Subject: floor robot with plumbed dock

Hello,

We sell home appliances under our own label and have them made under contract. We want a robot that sweeps, vacuums and mops, with a dock connected permanently to the household's water and drain. Our buyers are busy families who never want to handle dirty water. We plan on 300,000 sets a year.

The robot has to pass under furniture with 90 mm of clearance, turn on the spot between chair legs 420 mm apart, cross 18 mm door sills and travel at 0.4 m/s. It should run for 30 minutes at full power and hold 200 ml of dirt. It must sweep a square corner to within 10 mm, mop right up to the skirting on one side, and keep its wet mop off carpet with 8 mm pile.

The dock charges the robot, takes its dirt, washes and dries the mop, and refills the water. It should store 2 litres of dust and wash with water at 60 °C or more. A leak inside must shut off the water. With its fittings it may be 380 mm wide, 430 mm high and 500 mm deep. The whole set may weigh 10 kg, so that one person can carry it upstairs.

The connections are fixed: 1/4 inch water tube at 0.1 to 0.4 MPa, 3/8 inch drain tube, and 230 V through a C14 appliance inlet. The dock may draw 1,400 W. The set must pass IEC 60335-1 and the parts of that series that apply.

We aim at 190 euros ex works. The maker is a plastics moulder with its own assembly line. Its toolroom accepts at most two side slides in a mould, and the line, which drives screws by hand, wants no more than six screw sizes.

Please send us a proposal.

Kind regards,
Product management, floor care

## Design

**What the house asks of a low robot**

I allow 3.8 kg for the robot and 5.2 kg for the dock. The steepest everyday climb is the dock's own ramp, which rises 4.7 mm in 22 mm, or 12 degrees. That takes 37 N × sin 12° = 7.7 N, or 0.13 N m at each 68 mm wheel. Sills, wet pads behind the axle and hair in the brushes are the other load cases.

**Seeing without a turret**

Fan duct and pad lifts fill the body up to 78.5 mm, so the roof lies at 81 mm. A lidar on top, 17 mm high, would make 98 mm and miss the 90 mm limit. It goes into the nose instead and looks through an 18 mm slot in the bumper. It cannot see behind, so the robot must turn to complete its map.

The bumper swells round the side brush to 188 mm from the turning centre. The robot therefore needs a 376 mm circle, the soft side brush aside.

**Two turning pads, one of which reaches out**

A flat mop plate is simpler, but the dock would need a moving scrubber to wash it. Two 130 mm discs wash themselves by turning on fixed scrapers. They stand 132 mm apart.

The right gearbox swings 47 degrees about its motor. This puts the pad's edge 177.5 mm from the middle, against 175.2 mm for the bumper, so it can reach the skirting.

A spring presses each pad down: 0.30 N/mm × 10.3 mm = 3.1 N. With about 1 N of pad weight and a friction of 0.6, turning takes 0.6 × 4.1 N × 43 mm = 0.11 N m; the drive gives 0.25 N m. A cam lifts the pad by 10 mm. Lifted, spring and pad weigh on it with about 7 N at 5.5 mm, or 0.04 N m before friction, against 0.09 N m rated.

Swinging a pad takes at most 0.15 N m of floor friction plus 0.11 N m of reaction. Together that can exceed the drive's rated 0.22 N m, but only for a stroke of about a second. The 0.1 N m slip clutch passes 0.1 × 66/12 = 0.55 N m before losses, and gives way to a knock.

**One gear train, used four times**

Bought gear motors for wheels and pads would save design work, but the cost aim speaks for motors without gearboxes and our own moulded gears. Wheels and pads share three stages, 12:44, 12:48 and 12:48, or 58.7:1. At 0.4 m/s the wheel turns at 112 rpm and its motor at 6,600 rpm, well below its 9,500 rpm.

The wheel drive is rated at 0.38 N m and peaks at 1.0 N m. The peak puts 1.0/0.0192 = 52 N on the last teeth, or 52/(5 × 0.8 × 0.3) = 43 MPa at module 0.8. At module 0.5 it would be 111 MPa, which acetal cannot carry. Acetal runs against nylon in each mesh. Cases of glass-filled nylon hold the steel pins at both ends.

Each wheel sits on a trailing arm that pivots about its motor and drops 26 degrees. The robot's weight puts at most 19 N × 27.7/17.2 = 31 N on the inner bronze bush, and the last gear's peak adds up to 52 N × 11.2/17.2 = 34 N, together only 1.3 MPa.

**Dirt, from corner to bin**

A fixed side brush cannot reach deep into a corner past a round body. Its arm therefore swings 42 degrees outwards, which brings the bristles' tips, 67 mm from the brush's axis, to about 3 mm from a square corner.

A brushed motor drives the roller through 7.3:1, at 1,100 rpm and 0.05 N m. Its deck floats, and its current shows a jam. The bin holds about 240 ml beside its filter and grip wells.

At 9 A, eight 18650 cells with 5.2 Ah last 5.2/9 h = 35 minutes. Four cells would last 17. Two steel bars of 78 g each in the nose keep the castor loaded when pads and tank are full.

**Backing into the dock**

Nose first, the charging contacts would sit on a moving bumper. The robot therefore backs in. It parks nose-down by 6 degrees, which lifts the pads to 17.5 + 102 × sin 6° = 28 mm while the wheels climb only 17.3 mm. The wash tray and a flat dust duct fit underneath.

The bay's sides are open beside the robot's widest part, so a 350 mm robot stands in a 340 mm dock. The blower draws dirt through a rubber flap in the bin's floor, the duct and a 25 mm riser into a 2.5 litre bag.

**Water, heat and mains over one bay**

A 1,300 W flow heater warms 1300/(4186 × 45) = 6.9 g/s from 15 to 60 °C, about 0.2 l/min for each pad. With 57 W for the low-voltage supply the dock draws 1,360 W. The dryer's 100 W would already pass the limit, so the controller makes blower and dryer wait.

All units but the blower stand on a shelf above the bay. A main valve among them would leave the tube from the wall under pressure, leak or no leak. It therefore sits outside on the dock's back, closed without current, and the controller opens it only to draw water.

A dam holds back most leaks from pump, heater and valve. It ends 63 mm short of the shelf's rear edge, but the shelf's rim is 3.5 mm high and the control board stands at 7 mm, so water on the shelf overflows before it reaches the board. Collars as high as the rim keep leaks from running down behind the tray through the gaps round riser, dryer duct and leads. A weep hole drains into the wash tray. A level sensor there and a second one on the shelf close the valves. A lip inside the rear cover leads drips from its two hose joints back over the shelf.

The power module is bought drip-proof. Housing, rear cover, shelf, base, dust riser and elbow are flame-retardant PC-ABS, and the waste chamber is flame-retardant PP, because plain ABS and PP near mains parts could feed a fire.

**What the moulder makes**

At 300,000 a year nearly every plastic piece earns a mould, and none needs more than two slides. The robot's shell and chassis are ABS, water vessels PP, the bin clear PC. Tyres, bellows and vanes are compression moulded.

Straight sections need no mould: roller core, dust riser and floor lip are cut from extrusions. Gaskets are die-cut, wheel axles sawn from hexagon bar, contacts stamped. Lidar, fan, motors, battery, heater, valves and pumps are bought.

**Leads, assembly and service**

The main board lies over the battery with its sockets along the edges. Two plugs that fit each other's socket have the same pin-out, so a swapped lead puts no supply on a signal pin. The swinging pad's hose crosses above the arm's pivot.

Wheel modules and roller deck enter the chassis from below, and one bar holds them. Brush arm, mop drives, fan, tank and boards follow from above, then shell, bumper, battery and belly cover. Roller, brush, pads and bin come out without opening the body.

**Check against the brief**

- Furniture, 90 mm: met, 81 mm.
- Turning, 420 mm: met, 376 mm.
- Sills, 18 mm: to be tested. The bumper clears 20.5 mm, but the belly clears only 10 mm and must ride up on its skids.
- Speed, 0.4 m/s: met by gearing.
- Run, 30 minutes: 35 calculated; to be tested.
- Bin, 200 ml: met, about 240 ml. Dust store, 2 litres: to be tested; the bag is rated at 2.5 litres, but must unfold fully in a chamber of about 2.4.
- Corner, 10 mm: met on paper, 3 mm.
- Skirting: to be tested. The pad reaches 2 mm beyond the bumper, so the robot must follow the wall that closely.
- Carpet, 8 mm: met on paper, 10 mm of lift; with the wheels sunk right into the pile only 2 mm remain, so the sag of a wet cloth is to be tested.
- Dock: met, 340 × 390 × 474 mm with ramp and main valve.
- Mass, 10 kg: met by estimate, 9 kg; to be weighed.
- Connections: sizes met, 1/4 inch in, 3/8 inch out and C14. That the valves work from 0.1 to 0.4 MPa isn't shown; their makers must confirm it. Power: not shown. The controller keeps blower and dryer off during a wash, which makes 1,360 W, but the 40 W left are 3% of the heater's power and a usual tolerance is 5%. The heater must be ordered with an upper limit of 1,340 W.
- Wash at 60 °C, drying, charging, emptying and refilling: to be tested. Water that leaves the heater at just 60 °C reaches the pads cooler, so the flow must be set below 0.2 l/min for each.
- Leak: partly missed. The main valve shuts off all water inside, and how soon the sensors close it is to be tested. But the control board is open to drips and spray, and the refill hose passes about 4 mm behind its edge. It needs a drip-proof cover, and a way out for the leads, which now rise straight from its sockets, has to be worked out. Water on the housing's side walls can still run down outside the shelf's rim, past both sensors; lips there must clear the screw towers and the seam. The model below has neither the cover nor these side lips, and tooling must wait for both.
- IEC 60335: to be tested. Dust riser, elbow and waste chamber are flame-retardant for its sake.
- Cost: not costed; parts, moulds and assembly must be priced against the 190 euros before tooling. Shared gears, brushed motors and moulded gearboxes serve it. The separate main valve, the second water sensor, the drip-proof power module and the flame-retardant plastics add to it, and the control board's cover will too.
- Slides and screws: met, two at most and five sizes.

Some weak spots stay open. The tank holds only about 48 ml, so the robot returns often to refill; we must measure how much floor one filling wets and ask you whether that will do. The pads leave a 2 mm strip between them, and nearly 50 mm with one swung out, which the robot's next lane has to cover. The dust port's lip hangs 2 mm above the floor and will brush carpet, so its wear and its seal on the dock need an endurance test. Some steps in the ramp, wash tray and front panel still shut along the mould's pull, and the toolmaker should lean them.

design.py (build123d, millimetres) builds the pieces and their assembly, and ends with product, the parts list, where each made piece names the folder of its shop programs. Its other words: bodies: what moves as one, the first standing still; joins: how the copies of a body hold; joints: a tree, each at 0 in the pose drawn; stops: copies that meet at the end of a range; couples: gears, screws, belts and cables; followers: pushed along until they touch; springs: their two ends; cables: drawn only; order: each copy with the way it comes from, and how far; show: about six seconds of the product at work; bends: pressed aside as the other moves; limbs: a latch, tab or flap that bends as part of its piece; yearly: how many are made in a year; spec: the ratings, loads, sizes and flows of such a product; drives: what moves each axis; tools: tool points with their payload. Part 1 of 4:

FILE: design.py
"""Robot vacuum and mop, standing in its plumbed service dock."""

import math
from functools import cache

from build123d import *


# ---------------------------------------------------------------- sizes
# Mouldings and their screws
WALL, DOCK_WALL, RAMP_WALL, DRAFT, PLAY = 2, 3, 2.5, 0.6, 0.2
BOSS, PILOT, CLEAR = 6, 2.3, 3.2  # for ST2.9 thread-forming screws
SMALL_BOSS, SMALL_PILOT, SMALL_CLEAR = 4.6, 1.75, 2.5  # for ST2.2
MAGNET_SEAT = 6.2  # for a glued 6 x 2 magnet
COVE, DOCK_COVE, ROOT = WALL / 2, DOCK_WALL / 2, 0.5  # inside corners are rounded or bevelled by this much: between walls, and at the roots of ribs and bosses
LEAN, WINDOW_LEAN = 3, 5  # sides of the openings in which one half of a mould shuts on the other
GATE_WELL, GATE_ROOM = 9, 0.6  # room for the stubs of gates

# Robot: origin on the floor under the wheel axle, nose towards -y, its right side towards -x
BODY_R, NOSE_R, CROWN_R, HEIGHT, SKIRT, LEDGE = 173, 170.5, 160.7, 81, 18, 74.5
SHOULDER_Y = -17  # where the shell steps in for the bumper
FLOOR, FLOOR_TOP, BELLY = 19, 21, 10
BUMPER_R, BUMPER_END, BUMPER_TOP, BUMPER_TRAVEL, LIP_R, LIP_SLOPE = 176.5, -21, 77.5, 3, 163.8, 8
BUMPER_FOOT = 20.5  # it passes over a 20 mm sill
NOTCH_X, NOTCH_END, NOTCH_TOP = -121, -49.5, 36.5  # the brush arm swings out here; its rear end is square instead of feathered
BUMPER_SWAY, FLAG_LEAD = 0.7, 1.2  # side play, and how far a flag stands in its switch: 0.8 of travel cuts the beam
BULGE = (-66, -58, 100)  # the bumper swells round the side brush: centre and radius
SLOT_X, SLOT_LOW, SLOT_HIGH, EYE_X, EYE_HIGH, MULLION_X = (-104, 155), 40.5, 58.5, 65, 68.5, 68
SLOT_END = -84.5  # the slot's left end has a land instead of a feather edge
TAB_X, TAB_PEG_Y, FLAG_X, BUMPER_SPRING, BUMPER_SPRING_Y = 36, -152, 41, (50, 28), (-164, -150)
LID_X, LID_Y, LID_R, LID_SEAT = 112, (-50, 70), 22, 77
LID_MAGNETS = [(-100, -25), (100, 45)]  # they meet their mates either way round
NICK_Y, NICK_D, NICK_FLOOR = 42, 18, 74
SWITCH_AT = (0, -30)  # main switch, under the lid
KEY_Y, KEY_ARM, KEY_TURNS = -110, 37, (90, 213, 327)
KEY_GATE = (0, KEY_Y + 28)  # under the rear arm, clear of the key module
SHELL_POSTS, POST_TOP = [(152, 50), (-152, 50), (38, -114), (-38, -114), (113, 118), (-88, 136)], 60
BELLY_POSTS = [(100, -84), (-100, -84), (21, -155), (-21, -155), (25, -52), (-25, -52), (-100.5, 16)]
BAR_POSTS, BELLY_POST_TOP = [(62, -52.5), (-62, -52.5)], 30
SKID_X, SKID_FOOT = 27.5, 5  # skids beside the castor lift the nose onto a sill
WEIGHT_X, WEIGHT_Y, WEIGHT_T = (27, 82), (-132, -102), 6  # two steel bars keep the castor loaded with wet pads, a full tank and a full bin

# Reduction gear of wheels and mops, 58.7:1: x from the motor to the output, z from the motor's face
PINION, SHIFT, BACKLASH = 12, 0.3, 0.12
STAGES = [(0.5, 44), (0.7, 48), (0.8, 48)]  # module, teeth of the wheel
FIRST_X, SECOND_X, ARM = [sum(m * (PINION + z) / 2 for m, z in STAGES[:k]) for k in (1, 2, 3)]
CASE_DEEP, CASE_NOSE_R, CASE_TAIL_R, SLEEVE_D, STUB_D = 14.2, 18, 23, 32, 8
CASE_OUT = CASE_DEEP + WALL
CASE_SCREWS = [(-14.8, 0), (44, 19), (44, -19)]
GEAR_PIN, PIN_PAD, HEX, BUSH = 2, 4.5, 6, (10, 14, 5)
BUSH_LIP, BUSH_LIP_D = 0.8, 12.6  # a bush is shut in between this lip and its gear
HUB_ENDS, TAP_DEEP, DRILL_DEEP = (-3.5, 19.5), 9, 11
MOTOR_D, MOTOR_SHAFT, MOTOR_SCREW_Y, MOTOR_TAP = 27.7, 2.3, 8, 3.6  # face of a 385 can motor
N20_TAP, N20_SEAT = 2.1, 1.4  # M1.6 holes of an N20 gear motor, and the plate under the screw heads

# Wheels
WHEEL_D, WHEEL_WIDE, RIM_D, LUGS, CASE_X, DROP = 68, 18, 58, 20, 127, 26
AXLE_Z, WHEEL_WELL_TOP, ARM_WELL_TOP = WHEEL_D / 2, 70, WHEEL_D / 2 + CASE_TAIL_R
HOOK_HIGH, HOOK_BACK, WHEEL_SPRING_L = 34, 4, 70  # the spring's length from lug to post; its hooks reach round both
WHEEL_SPRING_D, WHEEL_SPRING_WIRE = 6.5, 0.6  # soft enough that the arms stay on their stops, and leave the pads their load
KEY_WIDE, KEY_HIGH, STRETCH = 3, 0.8, 1.6  # six keys on the rim hold the stretched tyre sideways and drive it
HOOK_X = CASE_X + CASE_DEEP + WALL / 2
CASTOR_Y, CASTOR_TRAIL, CASTOR_D, CASTOR_ROOF, CASTOR_STEM_TOP, FORK_FOOT = -129, 6, 22, 27, 35.3, 12

# Roller deck
ROLLER_Z, ROLLER_D, ROLLER_X, ROLLER_CORE, VANES, VANE_TWIST = 18.2, 39, (-84, 81), 16, 6, 35  # the vanes press 1.25 into the floor
SPLINE_WIDE, SPLINE_HIGH, IDLE_PEG = 2.4, 1, 6.5
LUG_TOP, HOOK_LUG_Y, LATCH_LUG_Y, LATCH_BITE, LATCH_L = 7.5, -26.5, 25, 0.8, 20
GUARD_SKIDS, MOUTH_Y = (-88, -30, 0, 30, 82), 16
DECK_X, DECK_R, DECK_FOOT, DECK_PIVOT, DECK_ARM_X, DECK_SADDLE_X = (-91.5, 84), 23.5, 6, (-47, 23), 46.5, 50
DECK_EAR_Y, DECK_LUG_X, DECK_POSTS, DECK_POST_TOP = (-16, -8), (-65, 62), [(77, 22), (77, -22)], 34.3
ROLLER_MOTOR, ROLLER_FIRST_TURN, IDLER_TEETH, SOCKET_TEETH, SQUARE = (-28, 52), -15, 36, 24, 5
ROLLER_CASE_SCREWS = [(17, 31), (-2, 58), (-35, 40)]
THROAT = (-27, 27, 0, 18)

# Side brush and swinging arms
BRUSH_PIVOT, BRUSH_ARM, BRUSH_HOME, BRUSH_SWING, BRUSH_TURN = (-90, -120), 40, 143, 42, 220
BRUSH_TEETH, BRUSH_SECTOR, BRUSH_PINION_WAY, BRUSH_POSTS = 25, 48, 5, [(-53, -127), (-90, -94)]
BRUSH_CASE_R, BRUSH_CASE_Z, BRUSH_LID_SCREWS = 13.3, (22, 30.5, 32), [(10, -10.6), (30, 10.6)]
FINGER, FINGER_Z, TUFT = 44, 7.7, 23
SWING_MODULE, BRIDGE_Z, CLUTCH_Z = 0.8, 42, (3.6, 15, 21.5)  # clutch: its ends and the end of its shaft, below the gear motor's face

# Mops
PAD_X, PAD_Y, PAD_D, LIFT, MOP_Z = 66, 102, 130, 10, 40.7
LEFT_MOP_WAY, RIGHT_MOP_WAY, MOP_SWING = 162, 75, 47  # swung out, the pad stands 2 beyond the bumper
MOP_SECTOR, MOP_PINION_WAY, MOP_POSTS, MOP_EARS = 66, 10, [(-49, 36), (-110, 45)], [(12, -24.5), (38, 26)]
MOP_SLOT_R, MOP_STOP_TOP = 9.5, 23.5  # the right pad's bush boss swings in a slot of the floor, between two stop ribs
SINK = 1  # a pad follows the floor this far down before the cam catches it
CAM_D, CAM_Z, CAM_FACE, HOOD_ROOF, HOOD_TOP, HOOD_SCREWS = 17.2, 55, 45, 77.3, 78.5, [(37, 11), (37, -11)]
MOP_CASE_GATE = (CAM_FACE - 3.2, 8)  # on the front rib of the lift motor's cradle
DISC_Z, DISC_HUB_TOP, MOP_MAGNET = 5, 11, (8, 3)
SPINDLE_FOOT, COLLAR_Z = 5, CAM_Z + CAM_D / 2 - (LIFT - SINK) / 2
CAM_REST = round(math.degrees(math.acos((LIFT - SINK) / (LIFT + SINK))), 2)  # from its lowest point to where it meets the collar
DRIP_HOLES = [(33, 118), (102, 129)]  # water for the left pad, and the tank's overflow
SPOUT_R, SPOUT_TURN = 41, 41  # the right pad's water comes with its arm: radius and angle from the arm

# Air, water and electrics of the robot
BIN_X, BIN_Y, BIN_Z, FILTER_X, FILTER_Z = (-42, 82), (-10, 27.5, 66), (23, 56, 73), 32, 33
BIN_CATCH_Y, BIN_CATCH_Z, GRIP_X, GRIP_Y, GRIP_FOOT = (24, 32), 66, (36, 60), 28, 64.5
PORT, PORT_R, PORT_FOOT, LIP_BEND = (-23, 23, 30, 53), 8, 2.5, 0.5  # rubber lips are drawn this far into their seats
FLAP_HINGE_Y, FLAP_STUDS = 48.5, [(x, 55) for x in (-14, 0, 14)]
FLAP_ROOT, FLAP_PRELOAD = 1.8, 5  # the emptying flap, of 70 Shore A, is moulded so many degrees further shut than it sits
FAN_Z, FAN_D, FAN_Y, FAN_POSTS, FAN_POST_TOP = 50, 48, (84, 130), [(33.5, 90), (-33.5, 90)], 30
EXHAUST_D, EXHAUST = 55.4, [(110, 21, 79), (170, 29.5, 63)]  # a round duct between a floor and a roof that close in: y and their heights
SILENCER_Y = (140, 148)
TANK_FOOT, TANK_TOP, TANK_POSTS = 22.5, 61, [(45, 151), (80, 136)]  # it stands on two dimples, which keep the screw heads off the lifted pad
TANK_GLANDS = {(44, 138): 3, (58, 146): 3, (82, 135): 3}  # fill, draw, and overflow that also vents it: place and hose
PUMP_AT, PUMP_EAR, LOW_POST = (-56, 141), 22, 25
CONTACT_X, CONTACT_Y, CONTACT_HOLE_Y, CONTACT_TOP, CONTACT_WIDE = 22, 170.8, 160, 51, 14
FILL_AT, FILL_D, RECEIVER_AT = (-40, 62), 12, (0, 68)
BATTERY = (-68, 68, -96, -58, 14, 52)
BOARD, BOARD_Z, BOARD_T, BOARD_R = (-100, 100, -107, -50), 58, 1.6, 2
BOARD_POSTS = [(x, y) for x in (-64, 0, 64) for y in (-93, -61)]
SOCKETS = {  # along the board's rear, front, right and left edges
    **{name: (x, -54.2) for name, x in {"right mop": -84, "right lift": -69, "mop swing": -53, "battery": -33, "fan": -15, "switch": -1, "contacts": 9, "pump": 19, "receiver": 29,
                                        "roller": 45, "left lift": 69, "left mop": 84}.items()},
    **{name: (x, -102.4) for name, x in {"brush": -84, "brush swing": -70, "front right cliff": -55, "right bump": -45, "key": 12, "computer": 24.5,
                                         "left bump": 36, "front left cliff": 46, "carpet": 56}.items()},
    **{name: (-95.6, y) for name, y in {"right wheel": -61, "right drop": -74, "right cliff": -84, "edge": -95}.items()},
    **{name: (95.6, y) for name, y in {"left wheel": -61, "left drop": -74, "left cliff": -84, "speaker": -94}.items()},
}
# Sockets of both boards are JST PH, but for these: two plugs that fit each other's socket have the same pin-out
SERIES = {"battery": "VH", "fan": "VH", "contacts": "XH", "computer": "XH", "power": "XH", "roller": "EH", "speaker": "PicoBlade",
          "switch": "ZH", "heater": "ZH", "float": "ZH", "lamp": "ZH", "level": "ZH", "shelf level": "ZH"}
PIN_PITCH = {"VH": 3.96, "XH": 2.5, "EH": 2.5, "PH": 2, "ZH": 1.5, "PicoBlade": 1.25}
LIDAR_Y, LIDAR_Z, LIDAR_POSTS = -130, 40, [(20, -107), (-20, -107)]
EYE, EYE_POSTS = (-23, 23, -173, -157, 54, 68), [(28, -150), (-28, -150)]
CLIFFS = [(64, -141, 0), (-64, -141, 0), (158, -18, 90), (-158, -18, 90)]
SPEAKER_AT, CARPET_AT, EDGE_AT = (104, -106), (82, -88), (-128, -76)
COMPUTER, COMPUTER_POSTS = (50, 86, -132, -103), [(53, -129), (83, -106)]
BUMP_SWITCH_Y, BUMP_SLOT, BUMP_EAR = -139, 5, 13.5
DROP_SWITCH_Y, DROP_SWITCH_Z, DROP_SLOT, DROP_EAR = -61, 62, 15.5, 20.5

# Dock: origin on the floor in the middle of its back
DOCK_W, DOCK_H, DOCK_D, SEAM_Y, FACE_Y, POST_Y = 340, 390, 218, -73, -206, -157
BAY_H, BAY_R, BAND_Z, SEAM, LAMP_Z = 143, 9, 343, 0.8, 153
SHELF, SHELF_TOP, SHELF_POST, BASE_TOP, BASIN = 145, 148, 155, 20, 17.2
BEACON_X, BEACON_Y, BEACON_Z = 63, -78, 117
PARK, PITCH = (0, -215, 17.5), 6  # where the robot stands, nose down
RAMP_Y, RAMP_R, TRACK_X, TREAD_PITCH = (-428, -192), 48, (90, 148), 8
# Ramp sections: y, then the heights of valley, track, rim and outer edge
# The tracks stay under the lifted pads until the wheels are on the ramp, and climb only then
RAMP = [(-429, 1.6, 1.9, 2.1, 1.6), (-400, 2.5, 4.4, 4.9, 3), (-340, 2.5, 7.4, 8.4, 4.5), (-280, 4.5, 9.3, 15, 5.8), (-258, 7.5, 14, 20.5, 8.5),
        (-235, 10, 17.3, 27, 17), (-212, 12.5, 17.3, 29, 25), (-157, 18, 17.3, 32, 31)]
RAMP_PEGS = [(60, -202), (-60, -202)]
KERB_Y, KERB_HIGH, KERB_FLARE, KERB_PLAY, CHOCK_HIGH = (-254, -230, -194), 3, 8, 0.7, 4  # kerbs and chocks set both wheels
TOWERS = [(x, z) for x in (-152, 152) for z in (166, 372)]
BASE_POSTS, BASE_POST_TOP = [(148, -22), (-148, -22), (112, -18), (-112, -18)], 135
LEDGE_POSTS, BAND_POSTS = [(x, -196) for x in (-120, -40, 40, 120)], [(x, 366) for x in (-120, 0, 120)]
PANEL_MAGNETS = [(x, z) for x in (-153, 153) for z in (195, 325)]
CHAMBER, CHAMBER_BACK = (-138, 28, 180, 330), -92
BLOWER_AT, BLOWER_D, BLOWER_Y, BLOWER_EAR_R = (-72, 245), 96, (-88, -16), 62
RISER_Y, RISER_D, RISER_SOCKET, INLET_Z = -20, 28, 24, 300
TRAY_R, TRAY_RIM, STRAINER_AT, LEVEL_SENSOR = 67.5, 1.5, (0, -61), (-42, -26, -45.5, -41.5)
SPOUT_Y, SPOUT_FOOT, CHANNEL_WIDE, CHANNEL_DEEP = -42.5, 53, 9, 1.2  # a downpipe feeds the wash channel under each pad
TUBE = 6.35  # 1/4 inch PE tube, in push fittings
DRYER, DRYER_POSTS = (32, 90, -32, -8), [(45, -39), (77, -39)]
WASTE, WASTE_TOP, WASTE_POSTS = (45, 135, -188, -125), 240, [(60, -156), (120, -156)]
WASTE_GLANDS, FLOAT_AT, WASTE_GATE = {(62, -137): 5, (118, -137): TUBE}, (90, -165), (90, -156)
FLOAT_SEAL = (16, 8, 2, 1.6)  # outside, bore, and thickness free and squeezed
POWER_AT, POWER_EAR = (-76, -160), 57
DRAIN_AT, HEATER_AT, VALVE_AT, UNIT_EAR = (88, -104), (112, -62), (118, -24), 22
DOCK_BOARD = (-135, -19, -112, -58)
DOCK_BOARD_POSTS = [(x, y) for x in (DOCK_BOARD[0] + 4, DOCK_BOARD[1] - 4) for y in (DOCK_BOARD[2] + 4, DOCK_BOARD[3] - 4)]
DOCK_SOCKETS = {**{name: (x, -62.4) for name, x in {"contacts": -120, "heater": -109, "beacon": -99, "dryer": -85, "valve": -73, "drain": -61, "level": -48, "main valve": -34}.items()},
                **{name: (x, -107) for name, x in {"power": -112, "lamp": -85, "float": -73, "refill": -61, "shelf level": -46}.items()}}
LEAF_POST_Y, LEAF_Y, LEAF_T, LEAF_R, LEAF_WIDE, NOZZLE_POST_Y = -31, -42, 0.7, 1.5, 7, -30
MAINS_AT, SUPPLY_AT, DRAIN_OUT_AT = (-100, 168), (128, 240), (128, 320)
SHELF_HOLES = [(-50, -22, 8), (54, -51, 6), (-8, -60, 6), (80, -58, 5)]  # level lead, drain hose, beacon lead, and a weep hole over the tray
DAM_X, SHELF_EDGE = -11, 151.5  # leaks stay on the side of the water parts, and within the shelf's rim
SHELF_SENSOR = (104, -26.5)  # from the tray's level sensor to the one on the shelf

# Sketch planes: SIDE takes (y, z) and rises along +x, FRONT takes (x, z) and rises along -y
SIDE, FRONT = Plane.YZ, Plane.XZ


# ---------------------------------------------------------------- outlines and features
def polar(r, angle, about=(0, 0)):
    return about[0] + r * math.cos(math.radians(angle)), about[1] + r * math.sin(math.radians(angle))


def way(a, b):
    return math.degrees(math.atan2(b[1] - a[1], b[0] - a[0]))


def disc(d, at=(0, 0), bore=0):
    with BuildSketch() as s:
        with Locations(at):
            Circle(d / 2)
            if bore:
                Circle(bore / 2, mode=Mode.SUBTRACT)
    return s.face()


def discs(d, sites, bore=0):
    return [disc(d, at, bore) for at in sites]


def rect(x0, x1, y0, y1, r=0, grow=0):
    w, h = abs(x1 - x0) + 2 * grow, abs(y1 - y0) + 2 * grow
    with BuildSketch() as s:
        with Locations(((x0 + x1) / 2, (y0 + y1) / 2)):
            RectangleRounded(w, h, r + grow) if r and r + grow > 0 else Rectangle(w, h)
    return s.face()


def poly(*points, cut=fillet):
    """A polygon; a third number rounds that corner, or bevels it."""
    flat = [p[:2] for p in points]
    if sum(a[0] * b[1] - b[0] * a[1] for a, b in zip(flat, flat[1:] + flat[:1])) < 0:
        flat.reverse()
    with BuildSketch() as s:
        Polygon(*flat, align=None)
        for x, y, r in (p for p in points if len(p) == 3):
            cut(s.vertices().sort_by_distance((x, y, 0))[0], r)
    return s.face()


def bevelled(outline, size):
    with BuildSketch() as s:
        add(outline)
        chamfer(s.vertices(), size)
    return s.face()


def hexagon(across):
    with BuildSketch() as s:
        RegularPolygon(across / 2, 6, major_radius=False)
    return s.face()


def d_bore(d=2.96, flat=2.46):
    """Seat for the 3 mm D shaft of an N20 gear motor."""
    return (disc(d) & rect(-d, d, -d, flat - d / 2)).face()


def wedge(start, end, r=400, about=(0, 0)):
    return poly(about, *[polar(r, start + (end - start) * k / 4, about) for k in range(5)])


def segments(ring, spans, about=(0, 0)):
    return [ring & wedge(start, end, about=about) for start, end in spans]


def hull(*circles, grow=0):
    """The taut outline round circles (x, y, r)."""
    rings = [(x, y, r + grow) for x, y, r in circles]
    reach = lambda c, a: c[0] * math.cos(math.radians(a)) + c[1] * math.sin(math.radians(a)) + c[2]
    seen = [max(rings, key=lambda c: reach(c, a + 0.5)) for a in range(360)]
    rings = [c for k, c in enumerate(seen) if c != seen[k - 1]]
    pairs = list(zip(rings, rings[1:] + rings[:1]))
    normals = [way(a, b) - math.degrees(math.acos((a[2] - b[2]) / math.dist(a[:2], b[:2]))) for a, b in pairs]
    with BuildSketch() as s:
        with BuildLine():
            for k, (a, b) in enumerate(pairs):
                start, span = normals[k - 1], (normals[k] - normals[k - 1]) % 360
                ThreePointArc(*[polar(a[2], start + span * t, a) for t in (0, 0.5, 1)])
                Line(polar(a[2], normals[k], a), polar(b[2], normals[k], b))
        make_face()
    return s.face()


def teeth(module, count, shift=0.0, phase=0.0):
    """A 20 degree involute gear; phase, in pitches, is where the first tooth stands."""
    pitch, pressure = module * count / 2, math.radians(20)
    base, tip, root = pitch * math.cos(pressure), pitch + module * (1 + shift), pitch - module * (1.25 - shift)
    involute = lambda a: math.tan(a) - a
    thick = module * (math.pi / 2 + 2 * shift * math.tan(pressure)) - BACKLASH / 2
    half = lambda r: math.degrees(thick / (2 * pitch) + involute(pressure) - involute(math.acos(min(base / r, 1))))
    foot = base if base - root > 0.3 * module else root
    radii, edges = (foot, (foot + tip) / 2, tip), []
    for k in range(count):
        mid, step = (k + phase) * 360 / count, 360 / count
        flanks = [[polar(r, mid + side * half(r)) for r in radii] for side in (-1, 1)]
        edges += [Edge.make_three_point_arc(*f) for f in flanks] + [Edge.make_line(flanks[0][2], flanks[1][2])]
        edges.append(Edge.make_line(polar(root, mid + half(foot)), polar(root, mid + step - half(foot))))
        if foot > root:
            edges += [Edge.make_line(f[0], polar(root, mid + side * half(foot))) for f, side in zip(flanks, (-1, 1))]
    face = Face(Wire(edges))
    return face if face.normal_at().Z > 0 else -face


def meshed(turn, count, towards, other):
    """How a gear of other teeth is turned to mesh with one that stands at turn and sees it at the angle towards."""
    return towards + 180 + 180 / other - (turn - towards) * count / other


def prism(outline, a, b, draft=0.0, on=Plane.XY):
    """The outline at level a, drawn to level b; draft narrows it on the way."""
    face = outline.face()
    body = extrude(Pos(0, 0, a) * face, abs(b - a), dir=(0, 0, b - a), mode=Mode.PRIVATE).solid()
    if draft:
        sides = [f for f in body.faces() if abs(f.normal_at().Z) < 0.5]
        body = body.draft(sides, Plane((0, 0, a), z_dir=(0, 0, b - a)), draft)
    return on.location * body


def raised(outlines, a, b, draft=0.0, on=Plane.XY, mode=Mode.ADD):
    outlines = outlines if isinstance(outlines, list) else [outlines]
    add([prism(f, a, b, draft, on) for o in outlines for f in o.faces()], mode=mode)


def pocket(outlines, a, b, draft=0.0, on=Plane.XY):
    raised(outlines, a, b, draft, on, Mode.SUBTRACT)


def bosses(sites, d, root, tip, on=Plane.XY):
    raised(discs(d, sites), tip, root, -DRAFT, on)


def ribs(outlines, root, tip, on=Plane.XY):
    raised(outlines, tip, root, -DRAFT, on)


def feet(sites, d, root, tip, size=COVE, on=Plane.XY):
    """Cones that brace round posts of diameter d where they stand on the level root."""
    raised(discs(d + 2 * size, sites), root, root + math.copysign(size + 0.3, tip - root), 45, on)


def pilots(sites, d, mouth, end, on=Plane.XY):
    """Deep holes for thread-forming screws, on tapered pins."""
    pocket(discs(d + 0.05, sites), mouth, end, DRAFT, on)


def forked_foot(x, z, half, slot, root, screw, on=Plane.XY):
    """A foot that lies on the level z and is open towards its tip, so that it leaves the mould without a slide."""
    out, lean = math.copysign(1, screw - root), (half + slot / 2) * math.tan(math.radians(DRAFT))
    ribs(rect(x - half, x + half, z + lean, z + WALL - lean), root, screw + out * half, on)
    pocket(rect(x - slot / 2, x + slot / 2, z - 1, z + WALL + 1), screw - out * slot / 2, screw + out * half, -DRAFT, on)


def arch(y, z, d, foot):
    """An opening with a round top, open downwards."""
    return (disc(d, (y, z)) + rect(y - d / 2, y + d / 2, foot, z)).face()


def turned(*profile):
    """A solid of revolution about z from (radius, z) corners."""
    return revolve(FRONT * poly(*profile), Axis.Z, mode=Mode.PRIVATE)


def top_edges(part):
    return part.faces().sort_by(Axis.Z)[-1].outer_wire().edges()


def inside_corners(part, *levels, on=Plane.XY):
    """The sharp inside edges of a moulding; with levels, only those that lie on one of them."""
    first, corners = {}, []
    for face in part.faces():
        for edge in face.edges():
            other = first.setdefault(edge, face)
            if other is not face and (not levels or any(all(abs(on.to_local_coords(edge @ t).Z - z) < 0.001 for t in (0, 0.5, 1)) for z in levels)):
                if other.normal_at(edge @ 0.5).cross(face.normal_at(edge @ 0.5)).dot(edge % 0.5) > 0.8:
                    corners.append(edge)
    return ShapeList(corners)


def floor_edges(mass, on=Plane.XY):
    return mass.faces().sort_by(Axis(on.origin, on.z_dir))[0].edges()


def cupped(outline, mouth, floor, size=COVE):
    """A drafted hollow whose floor is bevelled all round."""
    mass = prism(outline, mouth, floor, DRAFT)
    return mass.chamfer(size, None, floor_edges(mass))


def both(x, y):
    return [(x, y), (-x, y)]


# ---------------------------------------------------------------- frames
ROBOT = Location(PARK, (PITCH, 0, 0))
WHEEL_FRAMES = [Plane((side * CASE_X, -ARM, AXLE_Z), (0, 1, 0), (side, 0, 0)).location for side in (1, -1)]
MOP_PIVOTS = [polar(-ARM, LEFT_MOP_WAY, (PAD_X, PAD_Y)), polar(-ARM, RIGHT_MOP_WAY, (-PAD_X, PAD_Y))]
MOP_FRAMES = [Plane((*at, MOP_Z), (*polar(1, a), 0), (0, 0, -1)).location for at, a in zip(MOP_PIVOTS, (LEFT_MOP_WAY, RIGHT_MOP_WAY))]
MOP_EAR_POSTS = [tuple((MOP_FRAMES[0] * Pos(*at)).position)[:2] for at in MOP_EARS]
MOP_PINION = polar(SWING_MODULE * (MOP_SECTOR + PINION) / 2, MOP_PINION_WAY, MOP_PIVOTS[1])
BRUSH_FRAME = Pos(*BRUSH_PIVOT) * Rot(0, 0, BRUSH_HOME)
BRUSH_AT = polar(BRUSH_ARM, BRUSH_HOME, BRUSH_PIVOT)
BRUSH_PINION = polar(SWING_MODULE * (BRUSH_SECTOR + PINION) / 2, BRUSH_PINION_WAY, BRUSH_PIVOT)
ROLLER_FRAME = SIDE.offset(DECK_X[1]).location
ROLLER_AT = (0, ROLLER_Z)
ROLLER_FIRST = polar(FIRST_X, ROLLER_FIRST_TURN, ROLLER_MOTOR)


def idler_place():
    a, b, c = STAGES[1][0] * (PINION + IDLER_TEETH) / 2, STAGES[1][0] * (IDLER_TEETH + SOCKET_TEETH) / 2, math.dist(ROLLER_FIRST, ROLLER_AT)
    return polar(a, way(ROLLER_FIRST, ROLLER_AT) - math.degrees(math.acos((a * a + c * c - b * b) / (2 * a * c))), ROLLER_FIRST)


ROLLER_IDLER = idler_place()
SPOUT_AT = polar(SPOUT_R, -SPOUT_TURN)
WASH_Y = (ROBOT * Pos(0, PAD_Y, 0)).position.Y


def brush_path(r):
    return hull(*[(*polar(BRUSH_ARM, BRUSH_HOME + BRUSH_SWING * k / 2, BRUSH_PIVOT), r) for k in range(3)])


# ---------------------------------------------------------------- robot: skin
def shell_outline(inset):
    rear = disc(2 * (BODY_R - inset)) & rect(-200, 200, SHOULDER_Y + inset, 200)
    return (rear + disc(2 * (CROWN_R - inset))).face()


def lid_outline(grow=0):
    return rect(-LID_X, LID_X, *LID_Y, LID_R, grow)


def key_outline(grow=0):
    corners = []
    for a, b in zip(KEY_TURNS, KEY_TURNS[1:] + (KEY_TURNS[0] + 360,)):
        tip = polar(KEY_ARM + grow, a, (0, KEY_Y))
        corners += [(*polar(side * (2.6 + grow), a + 90, tip), 1.5 + grow) for side in (-1, 1)]
        corners.append((*polar(5.5 + 1.15 * grow, (a + b) / 2, (0, KEY_Y)), 8 - grow))
    return poly(*corners)


def shell_ports():
    """Exhaust grille, refill port and dock receiver in the rear wall."""
    grille = [rect(5.2 * k - 1.8, 5.2 * k + 1.8, 32 if abs(k) < 3 else CONTACT_TOP + 3, 61, 1.2) for k in range(-4, 5)]
    slots = [(prism(o, -168, -176, -DRAFT, FRONT) - contact_ribs()).solid() for o in grille]
    return slots + [prism(o, -161, -176, -DRAFT, FRONT) for o in (disc(FILL_D + 0.05, FILL_AT), disc(6.8, RECEIVER_AT))]


def shell_vents():
    """Rows of holes in the left flank, behind the bumper's end."""
    return [prism(disc(2.4, (y, z)), 168, 176, 0, SIDE) for y in (6, 11, 16) for z in range(28, 69, 5)]


def shell_window():
    """The nose is open to the sensors, behind the bumper."""
    return prism(disc(2 * NOSE_R + 2, bore=330) & wedge(200, 330), LEDGE - WALL, SKIRT - 1, -WINDOW_LEAN)


def contact_ribs():
    """They back the charging contacts."""
    return [prism(rect(x - 0.6, x + 0.6, 166, CONTACT_Y - 0.8), CONTACT_TOP - 9, HEIGHT - WALL, -DRAFT) for x in (CONTACT_X, -CONTACT_X)]


def contact_notches():
    notches = [prism(rect(x - CONTACT_WIDE / 2, x + CONTACT_WIDE / 2, 167.5, 180, grow=0.5), SKIRT, CONTACT_TOP + 1, DRAFT) for x in (CONTACT_X, -CONTACT_X)]
    return [notch - rib for notch, rib in zip(notches, contact_ribs())]


@cache
def shell_body():
    under = HEIGHT - WALL
    with BuildPart() as shell:
        raised(shell_outline(0), SKIRT, HEIGHT, DRAFT)
        fillet(top_edges(shell), 1.9)
        raised(disc(2 * NOSE_R), SKIRT, LEDGE, DRAFT)
        pocket(shell_outline(WALL), SKIRT, under, DRAFT)
        pocket(disc(2 * (NOSE_R - WALL)), SKIRT, LEDGE - WALL, DRAFT)
        raised(lid_outline(WALL + 0.5), under, LID_SEAT - WALL, DRAFT)
        bosses(SHELL_POSTS, BOSS, under, POST_TOP)
        bosses(EYE_POSTS, SMALL_BOSS, under, EYE[5])
        chamfer(inside_corners(shell, LEDGE - WALL, LEDGE, under), COVE)
        pocket(lid_outline(0.5), HEIGHT, LID_SEAT, DRAFT)
        chamfer(inside_corners(shell, LID_SEAT), ROOT)
        pocket(rect(*BIN_X, BIN_Y[0], BIN_Y[2], 4, 1) + rect(*BIN_X, *BIN_CATCH_Y, 0, 3.6), LID_SEAT - WALL, LID_SEAT)
        raised(rect(-20, 60, BIN_Y[0] - 2.4, BIN_Y[0] - PLAY), LID_SEAT, BIN_Z[2] - 2.5, DRAFT)  # holds the bin against the fan gasket
        pocket(poly((BIN_Y[0] - 2.4, LID_SEAT + 0.5), (BIN_Y[0], LID_SEAT + 0.5), (BIN_Y[0], LID_SEAT - 3.8)), -21, 61, on=SIDE)  # and leads it in
        raised(poly((BIN_Y[0] - 2.3, LID_SEAT - WALL), (BIN_Y[0] - 3.4, LID_SEAT - WALL), (BIN_Y[0] - 2.3, LID_SEAT - WALL - 1.1)), -19.5, 59.5, on=SIDE)  # braces its root
        add(contact_ribs())
        raised(disc(NICK_D + 3.2, (LID_X, NICK_Y)) - lid_outline(0.5), under, LID_SEAT - 1)
        raised(disc(NICK_D + 3.2, (LID_X, NICK_Y)), LID_SEAT - 1, NICK_FLOOR - 1.5, DRAFT)
        pocket(rect(SWITCH_AT[0] - 4, SWITCH_AT[0] + 4, SWITCH_AT[1] - 2, SWITCH_AT[1] + 2), LID_SEAT - WALL, LID_SEAT)
        bosses(LID_MAGNETS, 9, LID_SEAT - WALL, LID_SEAT - 3.5)
        add(cupped(disc(NICK_D, (LID_X, NICK_Y)), HEIGHT, NICK_FLOOR, ROOT), mode=Mode.SUBTRACT)  # a fingertip gets under the lid's edge here
        pocket(discs(MAGNET_SEAT, LID_MAGNETS), LID_SEAT, LID_SEAT - 2)
        pocket(key_outline(0.2), under, HEIGHT)
        pocket(discs(1.6, [(0, 98), (0, 110), (6, 104), (-6, 104)]), under, HEIGHT)  # sound holes
        pocket(discs(PILOT, SHELL_POSTS), POST_TOP, under - 1)
        pocket(discs(SMALL_PILOT, EYE_POSTS), EYE[5], under - 1)
    return shell.part


def make_top_shell():
    with BuildPart() as shell:
        add(shell_body())
        add([shell_window(), *contact_notches(), *shell_ports(), *shell_vents()], mode=Mode.SUBTRACT)
    return shell.part


def make_lid():
    under = HEIGHT - WALL
    with BuildPart() as lid:
        raised(lid_outline(), HEIGHT, LID_SEAT, DRAFT)
        chamfer(top_edges(lid), 0.5)
        pocket(lid_outline(-1.2) + discs(NICK_D, [(LID_X, NICK_Y), (-LID_X, sum(LID_Y) - NICK_Y)]), LID_SEAT, under)
        raised(discs(8.6, LID_MAGNETS, MAGNET_SEAT), under, LID_SEAT)
    return lid.part


def make_touch_key():
    under = HEIGHT - WALL
    with BuildPart() as key:
        raised(key_outline(2), under - 1.2, under)
        raised(key_outline(), under, HEIGHT - 0.6)
    return key.part


def bumper_outline(inset):
    return hull((0, 0, BUMPER_R), BULGE, grow=-inset)


def bumper_mass(inset, foot):
    """The space within the bumper's wall and sloping lip."""
    top = BUMPER_TOP - inset * (1 - math.tan(math.radians(LIP_SLOPE)))
    with BuildPart() as mass:
        raised(bumper_outline(inset), foot, top)
        raised(bumper_outline(inset), top, top + 4.5, 90 - LIP_SLOPE)
        if not inset:
            fillet([e for e in mass.edges() if abs(e.bounding_box().min.Z - top) + e.bounding_box().size.Z < 0.01], 2.5)
    return mass.part


def slot_outline(grow=0):
    return (rect(*SLOT_X, SLOT_LOW, SLOT_HIGH, grow=grow) + rect(-EYE_X, EYE_X, SLOT_LOW, EYE_HIGH, grow=grow)).face()


def bumper_slots():
    """Slots for the pegs that hold the bumper on and end its travel."""
    ends = (TAB_PEG_Y - BUMPER_SWAY, TAB_PEG_Y - BUMPER_TRAVEL + BUMPER_SWAY)
    return [prism(hull(*[(x, y, 2 + BUMPER_SWAY) for y in ends]), SKIRT, FLOOR_TOP + 4) for x in (TAB_X, -TAB_X)]


def bumper_port():
    """Opening through which the edge sensor sees the wall on the right."""
    return [prism(rect(EDGE_AT[1] - 16, EDGE_AT[1] - 4, SLOT_LOW + 7, SLOT_HIGH, 2), -155, -168, -DRAFT, SIDE)]


@cache
def bumper_body():
    with BuildPart() as bumper:
        add(bumper_mass(0, BUMPER_FOOT))
        inner = bumper_mass(WALL, BUMPER_FOOT - 1)
        add(inner, mode=Mode.SUBTRACT)
        pocket(disc(2 * LIP_R), BUMPER_TOP - 5, HEIGHT + 5)
        pocket(rect(-200, 200, BUMPER_END, 200), 0, HEIGHT + 5)
        pocket(slot_outline() - rect(MULLION_X - 0.9, MULLION_X + 0.9, 0, 100), BUMPER_R, 40, DRAFT, FRONT)
        pocket(rect(SLOT_X[1] - 5, SLOT_X[1] + 5, SLOT_LOW, SLOT_HIGH), BUMPER_R, -SLOT_END, DRAFT, FRONT)
        pocket(rect(-200, NOTCH_X, 0, NOTCH_TOP, 3), BUMPER_R, -NOTCH_END, DRAFT, FRONT)
        fillet(inside_corners(bumper, -NOTCH_END, on=FRONT), 3)
        pocket(rect(-200, 200, 0, BUMPER_FOOT), BUMPER_R, 0, -DRAFT, FRONT)
        inside = []
        for s in (1, -1):
            tab = rect(s * (TAB_X - 6), s * (FLAG_X + 1), FLOOR_TOP + 0.5, FLOOR_TOP + 2.3)
            flag = rect(s * (FLAG_X - 0.6), s * (FLAG_X + 0.6), FLOOR_TOP + 1, 31)
            inside += [prism(tab, -TAB_PEG_Y - 7, BUMPER_R, -DRAFT, FRONT), prism(flag, -BUMP_SWITCH_Y - FLAG_LEAD, BUMPER_R, -DRAFT, FRONT)]
            inside.append(prism(rect(s * 34, s * 48, LEDGE - 4.1, LEDGE - 2.5), 159, BUMPER_R, -DRAFT, FRONT))  # hooks under the shell's ledge
            seat = (s * BUMPER_SPRING[0], BUMPER_SPRING[1])
            inside += [prism(disc(d, seat, 1.8), -BUMPER_SPRING_Y[0] - peg, BUMPER_R, -DRAFT, FRONT) for d, peg in ((7, 0), (4.4, 4))]
        within = prism(bumper_outline(WALL / 2), BUMPER_FOOT, BUMPER_TOP)
        add([(piece & within).solid() for piece in inside])
    return bumper.part


def make_bumper():
    with BuildPart() as bumper:
        add(bumper_body())
        add(bumper_slots() + bumper_port(), mode=Mode.SUBTRACT)
    return bumper.part


def make_sensor_window():
    with BuildPart() as window:
        raised((bumper_outline(WALL) - bumper_outline(WALL + 1.5)) & rect(-200, 200, -200, -60), SKIRT, HEIGHT)
        raised(slot_outline(1.5), BUMPER_R, 40, DRAFT, FRONT, Mode.INTERSECT)
        pocket(rect(*EYE[:2], EYE[4], HEIGHT, grow=0.6), 40, 200, on=FRONT)
    return window.part


# ---------------------------------------------------------------- robot: chassis and belly
def arm_well(s, grow):
    bevel = COVE + 0.6 * grow
    corners = [(125.5 - grow, -79 - grow, bevel), (143 + 0.4 * grow, -79 - grow), (145.8 + grow, -76.2 - 0.4 * grow), (145.8 + grow, -32 - grow, COVE + 0.6 * (WALL - grow)),
               (150.6 + grow, -32 - grow, bevel), (150.6 + grow, 25 + grow, bevel), (125.5 - grow, 25 + grow)]
    plan = poly(*[(s * x, *rest) for x, *rest in corners], cut=chamfer)
    return [prism(plan, FLOOR, ARM_WELL_TOP + grow, DRAFT), prism(bevelled(rect(s * 105, s * 128.5, -40, 37, grow=grow), bevel + PLAY), FLOOR, WHEEL_WELL_TOP + grow, DRAFT)]


def chassis_wells(grow):
    battery = prism(bevelled(rect(*BATTERY[:4], grow=1.2 + grow), 1.2 + 0.6 * grow), FLOOR, BATTERY[5] + grow, DRAFT)
    castor = prism(disc(45 + 2 * grow, (0, CASTOR_Y)), FLOOR, CASTOR_ROOF + grow, DRAFT)
    return arm_well(1, grow) + arm_well(-1, grow) + [battery, castor]


def trunnion_seat(x0, x1, y, z, d):
    """An arch that widens downwards, so that it leads the trunnion in."""
    r, foot = (d + PLAY) / 2, FLOOR - 1
    cheeks = [polar(r, a, (y, z)) for a in (LEAN, 180 - LEAN)]
    spread = (cheeks[0][1] - foot) * math.tan(math.radians(LEAN))
    with BuildSketch() as side:
        with BuildLine():
            ThreePointArc(cheeks[0], (y, z + r), cheeks[1])
            Polyline(cheeks[1], (cheeks[1][0] - spread, foot), (cheeks[0][0] + spread, foot), cheeks[0])
        make_face()
    return prism(side.face(), -200, 200, 0, SIDE) & prism(rect(x0, x1, y - d, y + d), z + d / 2 + 1, foot, -LEAN)


def chassis_saddles():
    """Seats, open downwards, for the trunnions of wheel arms and roller deck, and the way out of the battery's well."""
    seats = [prism(rect(-8, -1, BATTERY[3], BATTERY[3] + 3.5), 46, FLOOR - 1, -LEAN)]
    for s in (1, -1):
        seats += [trunnion_seat(s * 123, s * 126.5, -ARM, AXLE_Z, SLEEVE_D), trunnion_seat(s * 145, s * 148.2, -ARM, AXLE_Z, STUB_D),
                  trunnion_seat(s * (DECK_SADDLE_X - 2), s * (DECK_SADDLE_X + 2), *DECK_PIVOT, 5)]
    return seats


def switch_posts():
    return both(FLAG_X, BUMP_SWITCH_Y + BUMP_EAR), both(HOOK_X, DROP_SWITCH_Y - DROP_EAR)


def ears(at, apart):
    return [(at[0] - apart, at[1]), (at[0] + apart, at[1])]


def cliff_outline(x, y, turn, grow=0):
    return Pos(x, y) * Rot(0, 0, turn) * rect(-7, 7, -4, 4, 1, grow)


def mop_stop(turn, side):
    """A rib round one end of the slot, which stops the swinging mop arm by its bush boss."""
    end, middle = polar(ARM, turn, MOP_PIVOTS[1]), turn + side * 90
    return disc(2 * (MOP_SLOT_R + WALL), end, 2 * MOP_SLOT_R) & wedge(middle - 30, middle + 30, about=end)

@cache
def chassis_body():
    roof, (bump_posts, drop_posts) = ARM_WELL_TOP + WALL, switch_posts()
    low_posts = bump_posts + COMPUTER_POSTS + ears(PUMP_AT, PUMP_EAR) + both(CONTACT_X, CONTACT_HOLE_Y)
    sockets = MOP_PIVOTS[1:]
    with BuildPart() as chassis:
        raised(disc(2 * (NOSE_R - 2.5)) + (disc(2 * (BODY_R - 2.5)) & rect(-200, 200, SHOULDER_Y + 3, 200)), FLOOR, FLOOR_TOP)
        openings = [rect(DECK_X[0] - 2, 104, BATTERY[3] + 2, 28), rect(DECK_X[0] - 6, 0, -7, 9), rect(*PORT, PORT_R), brush_path(7), disc(19, (PAD_X, PAD_Y))]
        drip = RIGHT_MOP_WAY + SPOUT_TURN
        openings += segments(disc(2 * SPOUT_R + 6, MOP_PIVOTS[1], 2 * SPOUT_R - 6), [(drip - 4, drip + MOP_SWING + 4)], MOP_PIVOTS[1])
        openings.append(hull(*[(*polar(ARM, RIGHT_MOP_WAY + MOP_SWING * k / 4, MOP_PIVOTS[1]), MOP_SLOT_R) for k in range(5)]))
        for s in (1, -1):
            openings += [rect(s * 77, s * 125, -ARM - 17.5, -ARM + 22), rect(s * 145, s * 150.5, -ARM - 5.5, -ARM + 5.5)]
        pocket(openings, FLOOR, FLOOR_TOP)
        add(turned((166, FLOOR), (169, FLOOR), (169, FLOOR + 2.1)) & prism(wedge(215, 325), 0, 30), mode=Mode.SUBTRACT)  # the belly's slope runs on to its edge
        add(chassis_wells(WALL))
        feet([(0, CASTOR_Y)], 45 + 2 * WALL, FLOOR_TOP, CASTOR_ROOF)
        chamfer(inside_corners(chassis, FLOOR_TOP, roof), COVE)
        # What stands tall on the floor: the front rim, the bin's fence, the ring under the lidar, and posts, each with the height at which it carries its part
        rim = disc(2 * 167.3, bore=2 * 165.9) & wedge(234, 326)
        ribs(rim - [rect(s * 28, s * 55, -200, 0) for s in (1, -1)], FLOOR_TOP, 30)
        ribs(rect(*BIN_X, 20, BIN_Y[2], 4, 1.6) - rect(*BIN_X, 10, BIN_Y[2], 4, 0.2) - rect(-60, 100, 0, 42), FLOOR_TOP, 28)
        ribs(disc(40, (0, CASTOR_Y), 37), CASTOR_ROOF + 1, LIDAR_Z)
        bosses([(0, CASTOR_Y)], 12.4, CASTOR_ROOF + 1, CASTOR_STEM_TOP - 0.3)
        bosses(SHELL_POSTS, 10.4, FLOOR, POST_TOP)
        tall = [(BRUSH_POSTS + MOP_POSTS, BRIDGE_Z), (LIDAR_POSTS, LIDAR_Z), (FAN_POSTS, FAN_POST_TOP)]
        add([prism(disc(BOSS, at), top, FLOOR, -DRAFT) for sites, top in tall for at in sites])
        feet(SHELL_POSTS, 10.4, FLOOR_TOP, POST_TOP)
        feet([at for sites, _ in tall for at in sites], BOSS, FLOOR_TOP, BRIDGE_Z, 0.8)
        feet([(0, CASTOR_Y)], 12.4, CASTOR_ROOF + WALL, LIDAR_Z)
        raised(disc(41.4, (0, CASTOR_Y), 35.6), CASTOR_ROOF + WALL, CASTOR_ROOF + WALL + 0.9, 45)
        chamfer(inside_corners(chassis, FLOOR_TOP), ROOT)
        # Low ribs: the rear rim, fences round sensors, switches and speaker, and the seats of springs and bin
        ribs(segments(disc(2 * 169.6, bore=2 * 168.2), [(0, 76), (104, 180)]), FLOOR_TOP, 24)
        raised([rect(x - 0.7, x + 0.7, 30, 62) for x in (-32, 32, 72)], FLOOR_TOP, BIN_Z[0])
        raised([mop_stop(RIGHT_MOP_WAY, -1), mop_stop(RIGHT_MOP_WAY + MOP_SWING, 1)], FLOOR_TOP, MOP_STOP_TOP, DRAFT)
        raised([cliff_outline(*c, 1.4) for c in CLIFFS] + [disc(31, SPEAKER_AT, 28.2), disc(17, CARPET_AT)], FLOOR_TOP, 24)
        for s in (1, -1):
            ribs([rect(s * FLAG_X + side * 5.15, s * FLAG_X + side * 6.35, BUMP_SWITCH_Y + 1, BUMP_SWITCH_Y + 7) for side in (1, -1)], FLOOR_TOP, LOW_POST + 3)
            ribs(rect(s * (HOOK_X - 5.15), s * (HOOK_X - 6.35), DROP_SWITCH_Y - 8, DROP_SWITCH_Y - 3), roof - 1, DROP_SWITCH_Z + 3)
            ribs(rect(s * (HOOK_X + 5.15), s * (HOOK_X + 6.35), DROP_SWITCH_Y - 11, DROP_SWITCH_Y - 7), FLOOR_TOP, DROP_SWITCH_Z + 3)
        ribs([rect(EDGE_AT[0] + side * 3.65, EDGE_AT[0] + side * 4.85, EDGE_AT[1] - 4.4, EDGE_AT[1] - 2) for side in (1, -1)], FLOOR_TOP, DROP_SWITCH_Z + 1.6)
        ribs([rect(s * 45.5, s * 55, BUMPER_SPRING_Y[1], BUMPER_SPRING_Y[1] + 2) for s in (1, -1)], FLOOR_TOP, 33)
        ribs([rect(s * (DECK_SADDLE_X - 1.2), s * (DECK_SADDLE_X + 1.2), BATTERY[3] + 2.5, DECK_PIVOT[0] + 4.6) for s in (1, -1)], FLOOR, 32)
        hook_y = -ARM + HOOK_BACK + WHEEL_SPRING_L
        ribs([rect(x - 1.7, x + 1.7, hook_y, hook_y + 3.2) for x in (HOOK_X, -HOOK_X)], roof - 1, 73)  # the spring's loop drops over it, onto the gusset
        ribs([rect(x - 0.7, x + 0.7, hook_y + 1, hook_y + 9) for x in (HOOK_X, -HOOK_X)], roof - 1, 67.5)
        ribs([rect(x - 2, x + 2, BIN_Y[1] - 1.4, BIN_Y[1] + 0.25) for x in (-32, 32)], FLOOR, 28)  # hold the bin's foot against the fan gasket
        pocket(poly((BIN_Y[1] - 0.9, 28.2), (BIN_Y[1] + 0.5, 28.2), (BIN_Y[1] + 0.5, 25)), -35, 35, on=SIDE)
        raised([rect(x - 2, x + 2, BIN_Y[1], 31) for x in (-32, 32)], FLOOR, FLOOR_TOP)
        # Small posts, each with its root and its top
        small = [(low_posts, FLOOR, LOW_POST), (MOP_EAR_POSTS, FLOOR, MOP_Z - CASE_OUT), (BOARD_POSTS, BATTERY[5], BOARD_Z), ([EDGE_AT], ARM_WELL_TOP, DROP_SWITCH_Z)]
        add([prism(disc(SMALL_BOSS, at), top, root + 1, -DRAFT) for sites, root, top in small for at in sites])
        bosses(drop_posts, SMALL_BOSS, FLOOR, DROP_SWITCH_Z)
        bosses(BELLY_POSTS + BAR_POSTS, BOSS, FLOOR, BELLY_POST_TOP)
        bosses(sockets, 13, FLOOR, MOP_Z - CASE_OUT - WALL)
        raised([disc(13, BRUSH_PIVOT)], FLOOR_TOP, BRUSH_CASE_Z[0] - PLAY)
        add([well.chamfer(COVE - PLAY, None, top_edges(well)) for well in chassis_wells(0)], mode=Mode.SUBTRACT)
        add([prism(disc(PILOT, at), FLOOR, top) for sites, top in tall for at in sites], mode=Mode.SUBTRACT)
        add([prism(disc(SMALL_PILOT, at), root, top) for sites, root, top in small for at in sites], mode=Mode.SUBTRACT)
        pocket(discs(PILOT, BELLY_POSTS + BAR_POSTS), FLOOR, BELLY_POST_TOP)
        pocket(discs(SMALL_PILOT, drop_posts), DROP_SWITCH_Z, DROP_SWITCH_Z - 6)
        pocket(discs(7.4, SHELL_POSTS), FLOOR, POST_TOP - WALL, DRAFT)
        pocket(discs(CLEAR, SHELL_POSTS), POST_TOP - WALL, POST_TOP)
        pocket(discs(STUB_D + PLAY, MOP_PIVOTS + [BRUSH_PIVOT, (0, CASTOR_Y)]), FLOOR, 36)
        small_holes = discs(4.2, [MOP_PINION, BRUSH_PINION] + both(TAB_X, TAB_PEG_Y) + DRIP_HOLES)
        small_holes += discs(3, [SPEAKER_AT] + [polar(7, a, SPEAKER_AT) for a in range(0, 360, 60)])
        raised(discs(10.4, TANK_POSTS), FLOOR_TOP, TANK_FOOT, DRAFT)
        pocket(discs(6.6, TANK_POSTS), FLOOR, TANK_FOOT - WALL)
        pocket(discs(CLEAR, TANK_POSTS), FLOOR, TANK_FOOT)
        pocket(disc(14.15, CARPET_AT), FLOOR, 24, -DRAFT)
        pocket(small_holes + [cliff_outline(*c, -1.2) for c in CLIFFS], FLOOR, FLOOR_TOP)
        pocket([cliff_outline(*c, 0.1) for c in CLIFFS], FLOOR_TOP, 24)
        stop = -ARM + (roof - AXLE_Z) * math.tan(math.radians(DROP)) + HOOK_BACK / math.cos(math.radians(DROP))
        pocket([rect(x - 1.8, x + 1.8, -ARM - 18, stop) for x in (HOOK_X, -HOOK_X)], ARM_WELL_TOP, roof)  # its end stops the wheel's drop
    return chassis.part


def make_chassis():
    with BuildPart() as chassis:
        add(chassis_body())
        add(chassis_saddles(), mode=Mode.SUBTRACT)
    return chassis.part


def saddle(s, x, y, half, z, d):
    """The lower half of a trunnion's seat: a rib that stands on the belly."""
    rib = prism(rect(s * (x - 1), s * (x + 1), y - half, y + half), z - 0.3 * d, BELLY, -DRAFT)
    return rib - prism(disc(d + PLAY, (y, z)), s * (x - 2), s * (x + 2), on=SIDE)


def make_bottom_cover():
    inside = BELLY + WALL
    with BuildPart() as cover:
        add(turned((0, BELLY), (157, BELLY, 4), (166, FLOOR), (163.2, FLOOR), (156.2, inside, 2), (0, inside)))
        within = turned((0, inside - 1), (156.6, inside - 1), (164.6, FLOOR), (164.6, AXLE_Z), (0, AXLE_Z))
        keep = poly((-200, -200), (200, -200), (200, -46), (104, -46), (104, -34), (DECK_X[0] - 1.5, -34), (DECK_X[0] - 1.5, 23), (-106, 23), (-106, -46), (-200, -46))
        raised(keep, 0, FLOOR, mode=Mode.INTERSECT)
        pocket([rect(s * 126, s * 145, -ARM - 4, 0) for s in (1, -1)] + [brush_path(13), rect(DECK_X[0] - 6, 0, -7, 9)], 0, FLOOR)
        pocket([cliff_outline(*c, -1) for c in CLIFFS[:2]] + [disc(15, CARPET_AT)], 0, FLOOR)
        add([prism(post, FLOOR, BELLY, -DRAFT) & within for post in discs(9.4, BELLY_POSTS)])
        pocket(discs(6.6, BELLY_POSTS), BELLY, FLOOR - WALL, DRAFT)
        pocket(discs(CLEAR, BELLY_POSTS), FLOOR - WALL, FLOOR)
        add([prism(peg, FLOOR_TOP + 3.5, BELLY, -DRAFT) & within for peg in discs(3.96, both(TAB_X, TAB_PEG_Y), 1.6)])
        ribs(disc(48, (0, CASTOR_Y)), inside - 1, FLOOR)
        pocket([disc(45, (0, CASTOR_Y))], BELLY, FLOOR, DRAFT)
        ribs([rect(x - 0.6, x + 0.6, -101, -55) for x in (-72, 72)] + [rect(-72, 72, -101.4, -100.2)], inside - 1, FLOOR)
        (x0, x1), (y0, y1) = WEIGHT_X, WEIGHT_Y
        skid = poly((CASTOR_Y - 25, BELLY + 1), (CASTOR_Y - 15, SKID_FOOT), (CASTOR_Y + 10, SKID_FOOT), (CASTOR_Y + 22, BELLY + 1))
        for s in (1, -1):
            fences = [rect(s * x0, s * (x1 - 12), y0 - 1.6, y0 - 0.4), rect(s * (x1 + 0.4), s * (x1 + 1.6), y0 + 8, y1), rect(s * (x0 - 0.4), s * (x0 - 1.6), y1 - 10, y1)]
            ribs(fences, inside - 1, inside + 4)
            add(prism(skid, 0, s * 40, 0, SIDE) & prism(rect(s * (SKID_X - 1.3), s * (SKID_X + 1.3), -200, 0), 0, inside, -DRAFT))
            add(saddle(s, 147.2, -ARM, 3.5, AXLE_Z, STUB_D) & within)
    return cover.part


def make_pivot_bar():
    """Holds both wheel modules and the roller deck in the chassis, also while the bottom cover is off."""
    foot = BELLY + WALL
    with BuildPart() as bar:
        wings = [rect(s * 78, s * 125, -ARM - 14.5, -ARM + 14.5) for s in (1, -1)] + [rect(s * 46, s * 69, -56, -44) for s in (1, -1)]
        raised(rect(-100, 100, -46.5, -38) + wings, foot, foot + WALL)
        ribs([rect(-99, 99, -46, -44.8)] + [rect(s * 80, s * 118, y - 0.6, y + 0.6) for s in (1, -1) for y in (-ARM + 10, -ARM - 10)], foot + 1, foot + 4.5)
        bosses(BAR_POSTS, 9.4, foot, FLOOR)
        pocket(discs(6.6, BAR_POSTS), foot, FLOOR - WALL, DRAFT)
        pocket(discs(CLEAR, BAR_POSTS), FLOOR - WALL, FLOOR)
        for s in (1, -1):
            seats = [saddle(s, 123.5, -ARM, 14, AXLE_Z, SLEEVE_D), saddle(s, DECK_SADDLE_X, DECK_PIVOT[0], 2.2, DECK_PIVOT[1], 5)]
            add([seat & prism(rect(-200, 200, -200, 0), foot + 1, AXLE_Z) for seat in seats])
    return bar.part


def make_counterweight():
    half = (WEIGHT_Y[1] - WEIGHT_Y[0]) / 2
    return flat(rect(-half, half, -WEIGHT_T / 2, WEIGHT_T / 2), WEIGHT_X[1] - WEIGHT_X[0])


# ---------------------------------------------------------------- reduction gear
def case_outline(grow=0):
    return hull((0, 0, CASE_NOSE_R), (ARM, 0, CASE_TAIL_R), grow=grow)


def motor_seat(at=(0, 0), turn=0):
    """Boss and screw holes for the face of a 385 motor."""
    return [disc(10.1, at)] + discs(2.8, [polar(MOTOR_SCREW_Y, turn + a, at) for a in (90, 270)])


def gear_case(sleeve):
    with BuildPart() as case:
        raised(case_outline(-0.1), CASE_DEEP, 0, DRAFT)
        pocket(case_outline(-1.9), CASE_DEEP, WALL, DRAFT)
        bosses(CASE_SCREWS, SMALL_BOSS, 1, CASE_DEEP)
        fillet(inside_corners(case) - inside_corners(case, WALL), COVE)
        chamfer(inside_corners(case, WALL), COVE - PLAY)
        raised(disc(SLEEVE_D, bore=MOTOR_D + 0.4), 0, -sleeve, DRAFT)  # trunnion round the motor
        raised(disc(SLEEVE_D + 3, bore=SLEEVE_D - 1), 0, -1.2)
        pilots(CASE_SCREWS, SMALL_PILOT, CASE_DEEP, WALL)
        raised(disc(BUSH[1] + 4, (ARM, 0), BUSH_LIP_D), 0, WALL - BUSH[2] - BUSH_LIP)
        raised(disc(PIN_PAD, (SECOND_X, 0)), 0, -1)
        pocket(disc(BUSH[1] - 0.05, (ARM, 0)), WALL - BUSH[2], WALL)
        pocket(motor_seat() + discs(GEAR_PIN - 0.02, [(FIRST_X, 0), (SECOND_X, 0)]), 0, WALL)
    return case.part


def gear_cover():
    with BuildPart() as cover:
        raised(case_outline(), CASE_DEEP, CASE_OUT)
        raised([(case_outline(-2.1) - case_outline(-3.3)) & rect(a, b, -30, 30) for a, b in ((-6, 18), (56, 90))], CASE_DEEP, CASE_DEEP - 1.5)  # register
        raised(disc(BUSH[1] + 4, (ARM, 0), BUSH_LIP_D), CASE_OUT, CASE_DEEP + BUSH[2] + BUSH_LIP)
        pocket(disc(BUSH[1] - 0.05, (ARM, 0)), CASE_DEEP, CASE_DEEP + BUSH[2])
        raised(disc(12), CASE_OUT, CASE_OUT + WALL)
        raised(disc(STUB_D), CASE_OUT, CASE_OUT + 5.5)
        chamfer(top_edges(cover), 0.4)
        pocket(disc(4.5), CASE_DEEP, CASE_OUT + 3.8)
        pocket(discs(SMALL_CLEAR, CASE_SCREWS) + discs(GEAR_PIN + 0.05, [(FIRST_X, 0), (SECOND_X, 0)]), CASE_DEEP, CASE_OUT)
        raised(discs(PIN_PAD, [(FIRST_X, 0), (SECOND_X, 0)]), CASE_OUT, CASE_OUT + 1)  # shut the pins in
    return cover.part


def make_wheel_arm():
    with BuildPart() as arm:
        add(gear_case(8))
    return arm.part


def make_left_arm_cover():
    with BuildPart() as cover:
        add(gear_cover())
        raised(poly((-8, 15), (HOOK_BACK, 15), (HOOK_BACK, HOOK_HIGH + 3.5, 2), (-8, HOOK_HIGH + 1.5, 2)), CASE_DEEP, CASE_OUT)  # spring lug
        raised(disc(2 * HOOK_HIGH, bore=57) & wedge(95, 119), CASE_DEEP, CASE_OUT)  # flag: it leaves the switch's beam at 22 degrees of drop
        pocket(disc(2, (0, HOOK_HIGH)), CASE_DEEP, CASE_OUT)
    return cover.part


def make_right_arm_cover():
    with BuildPart() as cover:
        add(mirror(make_left_arm_cover(), Plane.XZ, mode=Mode.PRIVATE))
    return cover.part


def make_motor_pinion():
    with BuildPart() as pinion:
        raised(teeth(STAGES[0][0], PINION, SHIFT), 2.6, 8)
        pocket(disc(MOTOR_SHAFT - 0.06), 2.6, 8)
    return pinion.part


def make_first_gear():
    with BuildPart() as gear:
        raised(teeth(*STAGES[0], -SHIFT, 0.5), 3.5, 7.5)
        pocket(disc(17), 3.5, 5.5, 3)
        raised(disc(5.5), WALL + GATE_ROOM, 6)
        raised(teeth(STAGES[1][0], PINION, SHIFT), 7.5, CASE_DEEP - PLAY)
        pocket(disc(GEAR_PIN + PLAY), 0, CASE_DEEP)
    return gear.part


def make_second_gear():
    with BuildPart() as gear:
        raised(teeth(*STAGES[1], -SHIFT, 0.5), 8.6, 12.6)
        pocket(disc(27), 12.6, 10.6, 3)
        raised(disc(5.5), 10, CASE_DEEP - GATE_ROOM)
        raised(teeth(STAGES[2][0], PINION, SHIFT), WALL + PLAY, 8.6)
        pocket(disc(GEAR_PIN + PLAY), 0, CASE_DEEP)
    return gear.part
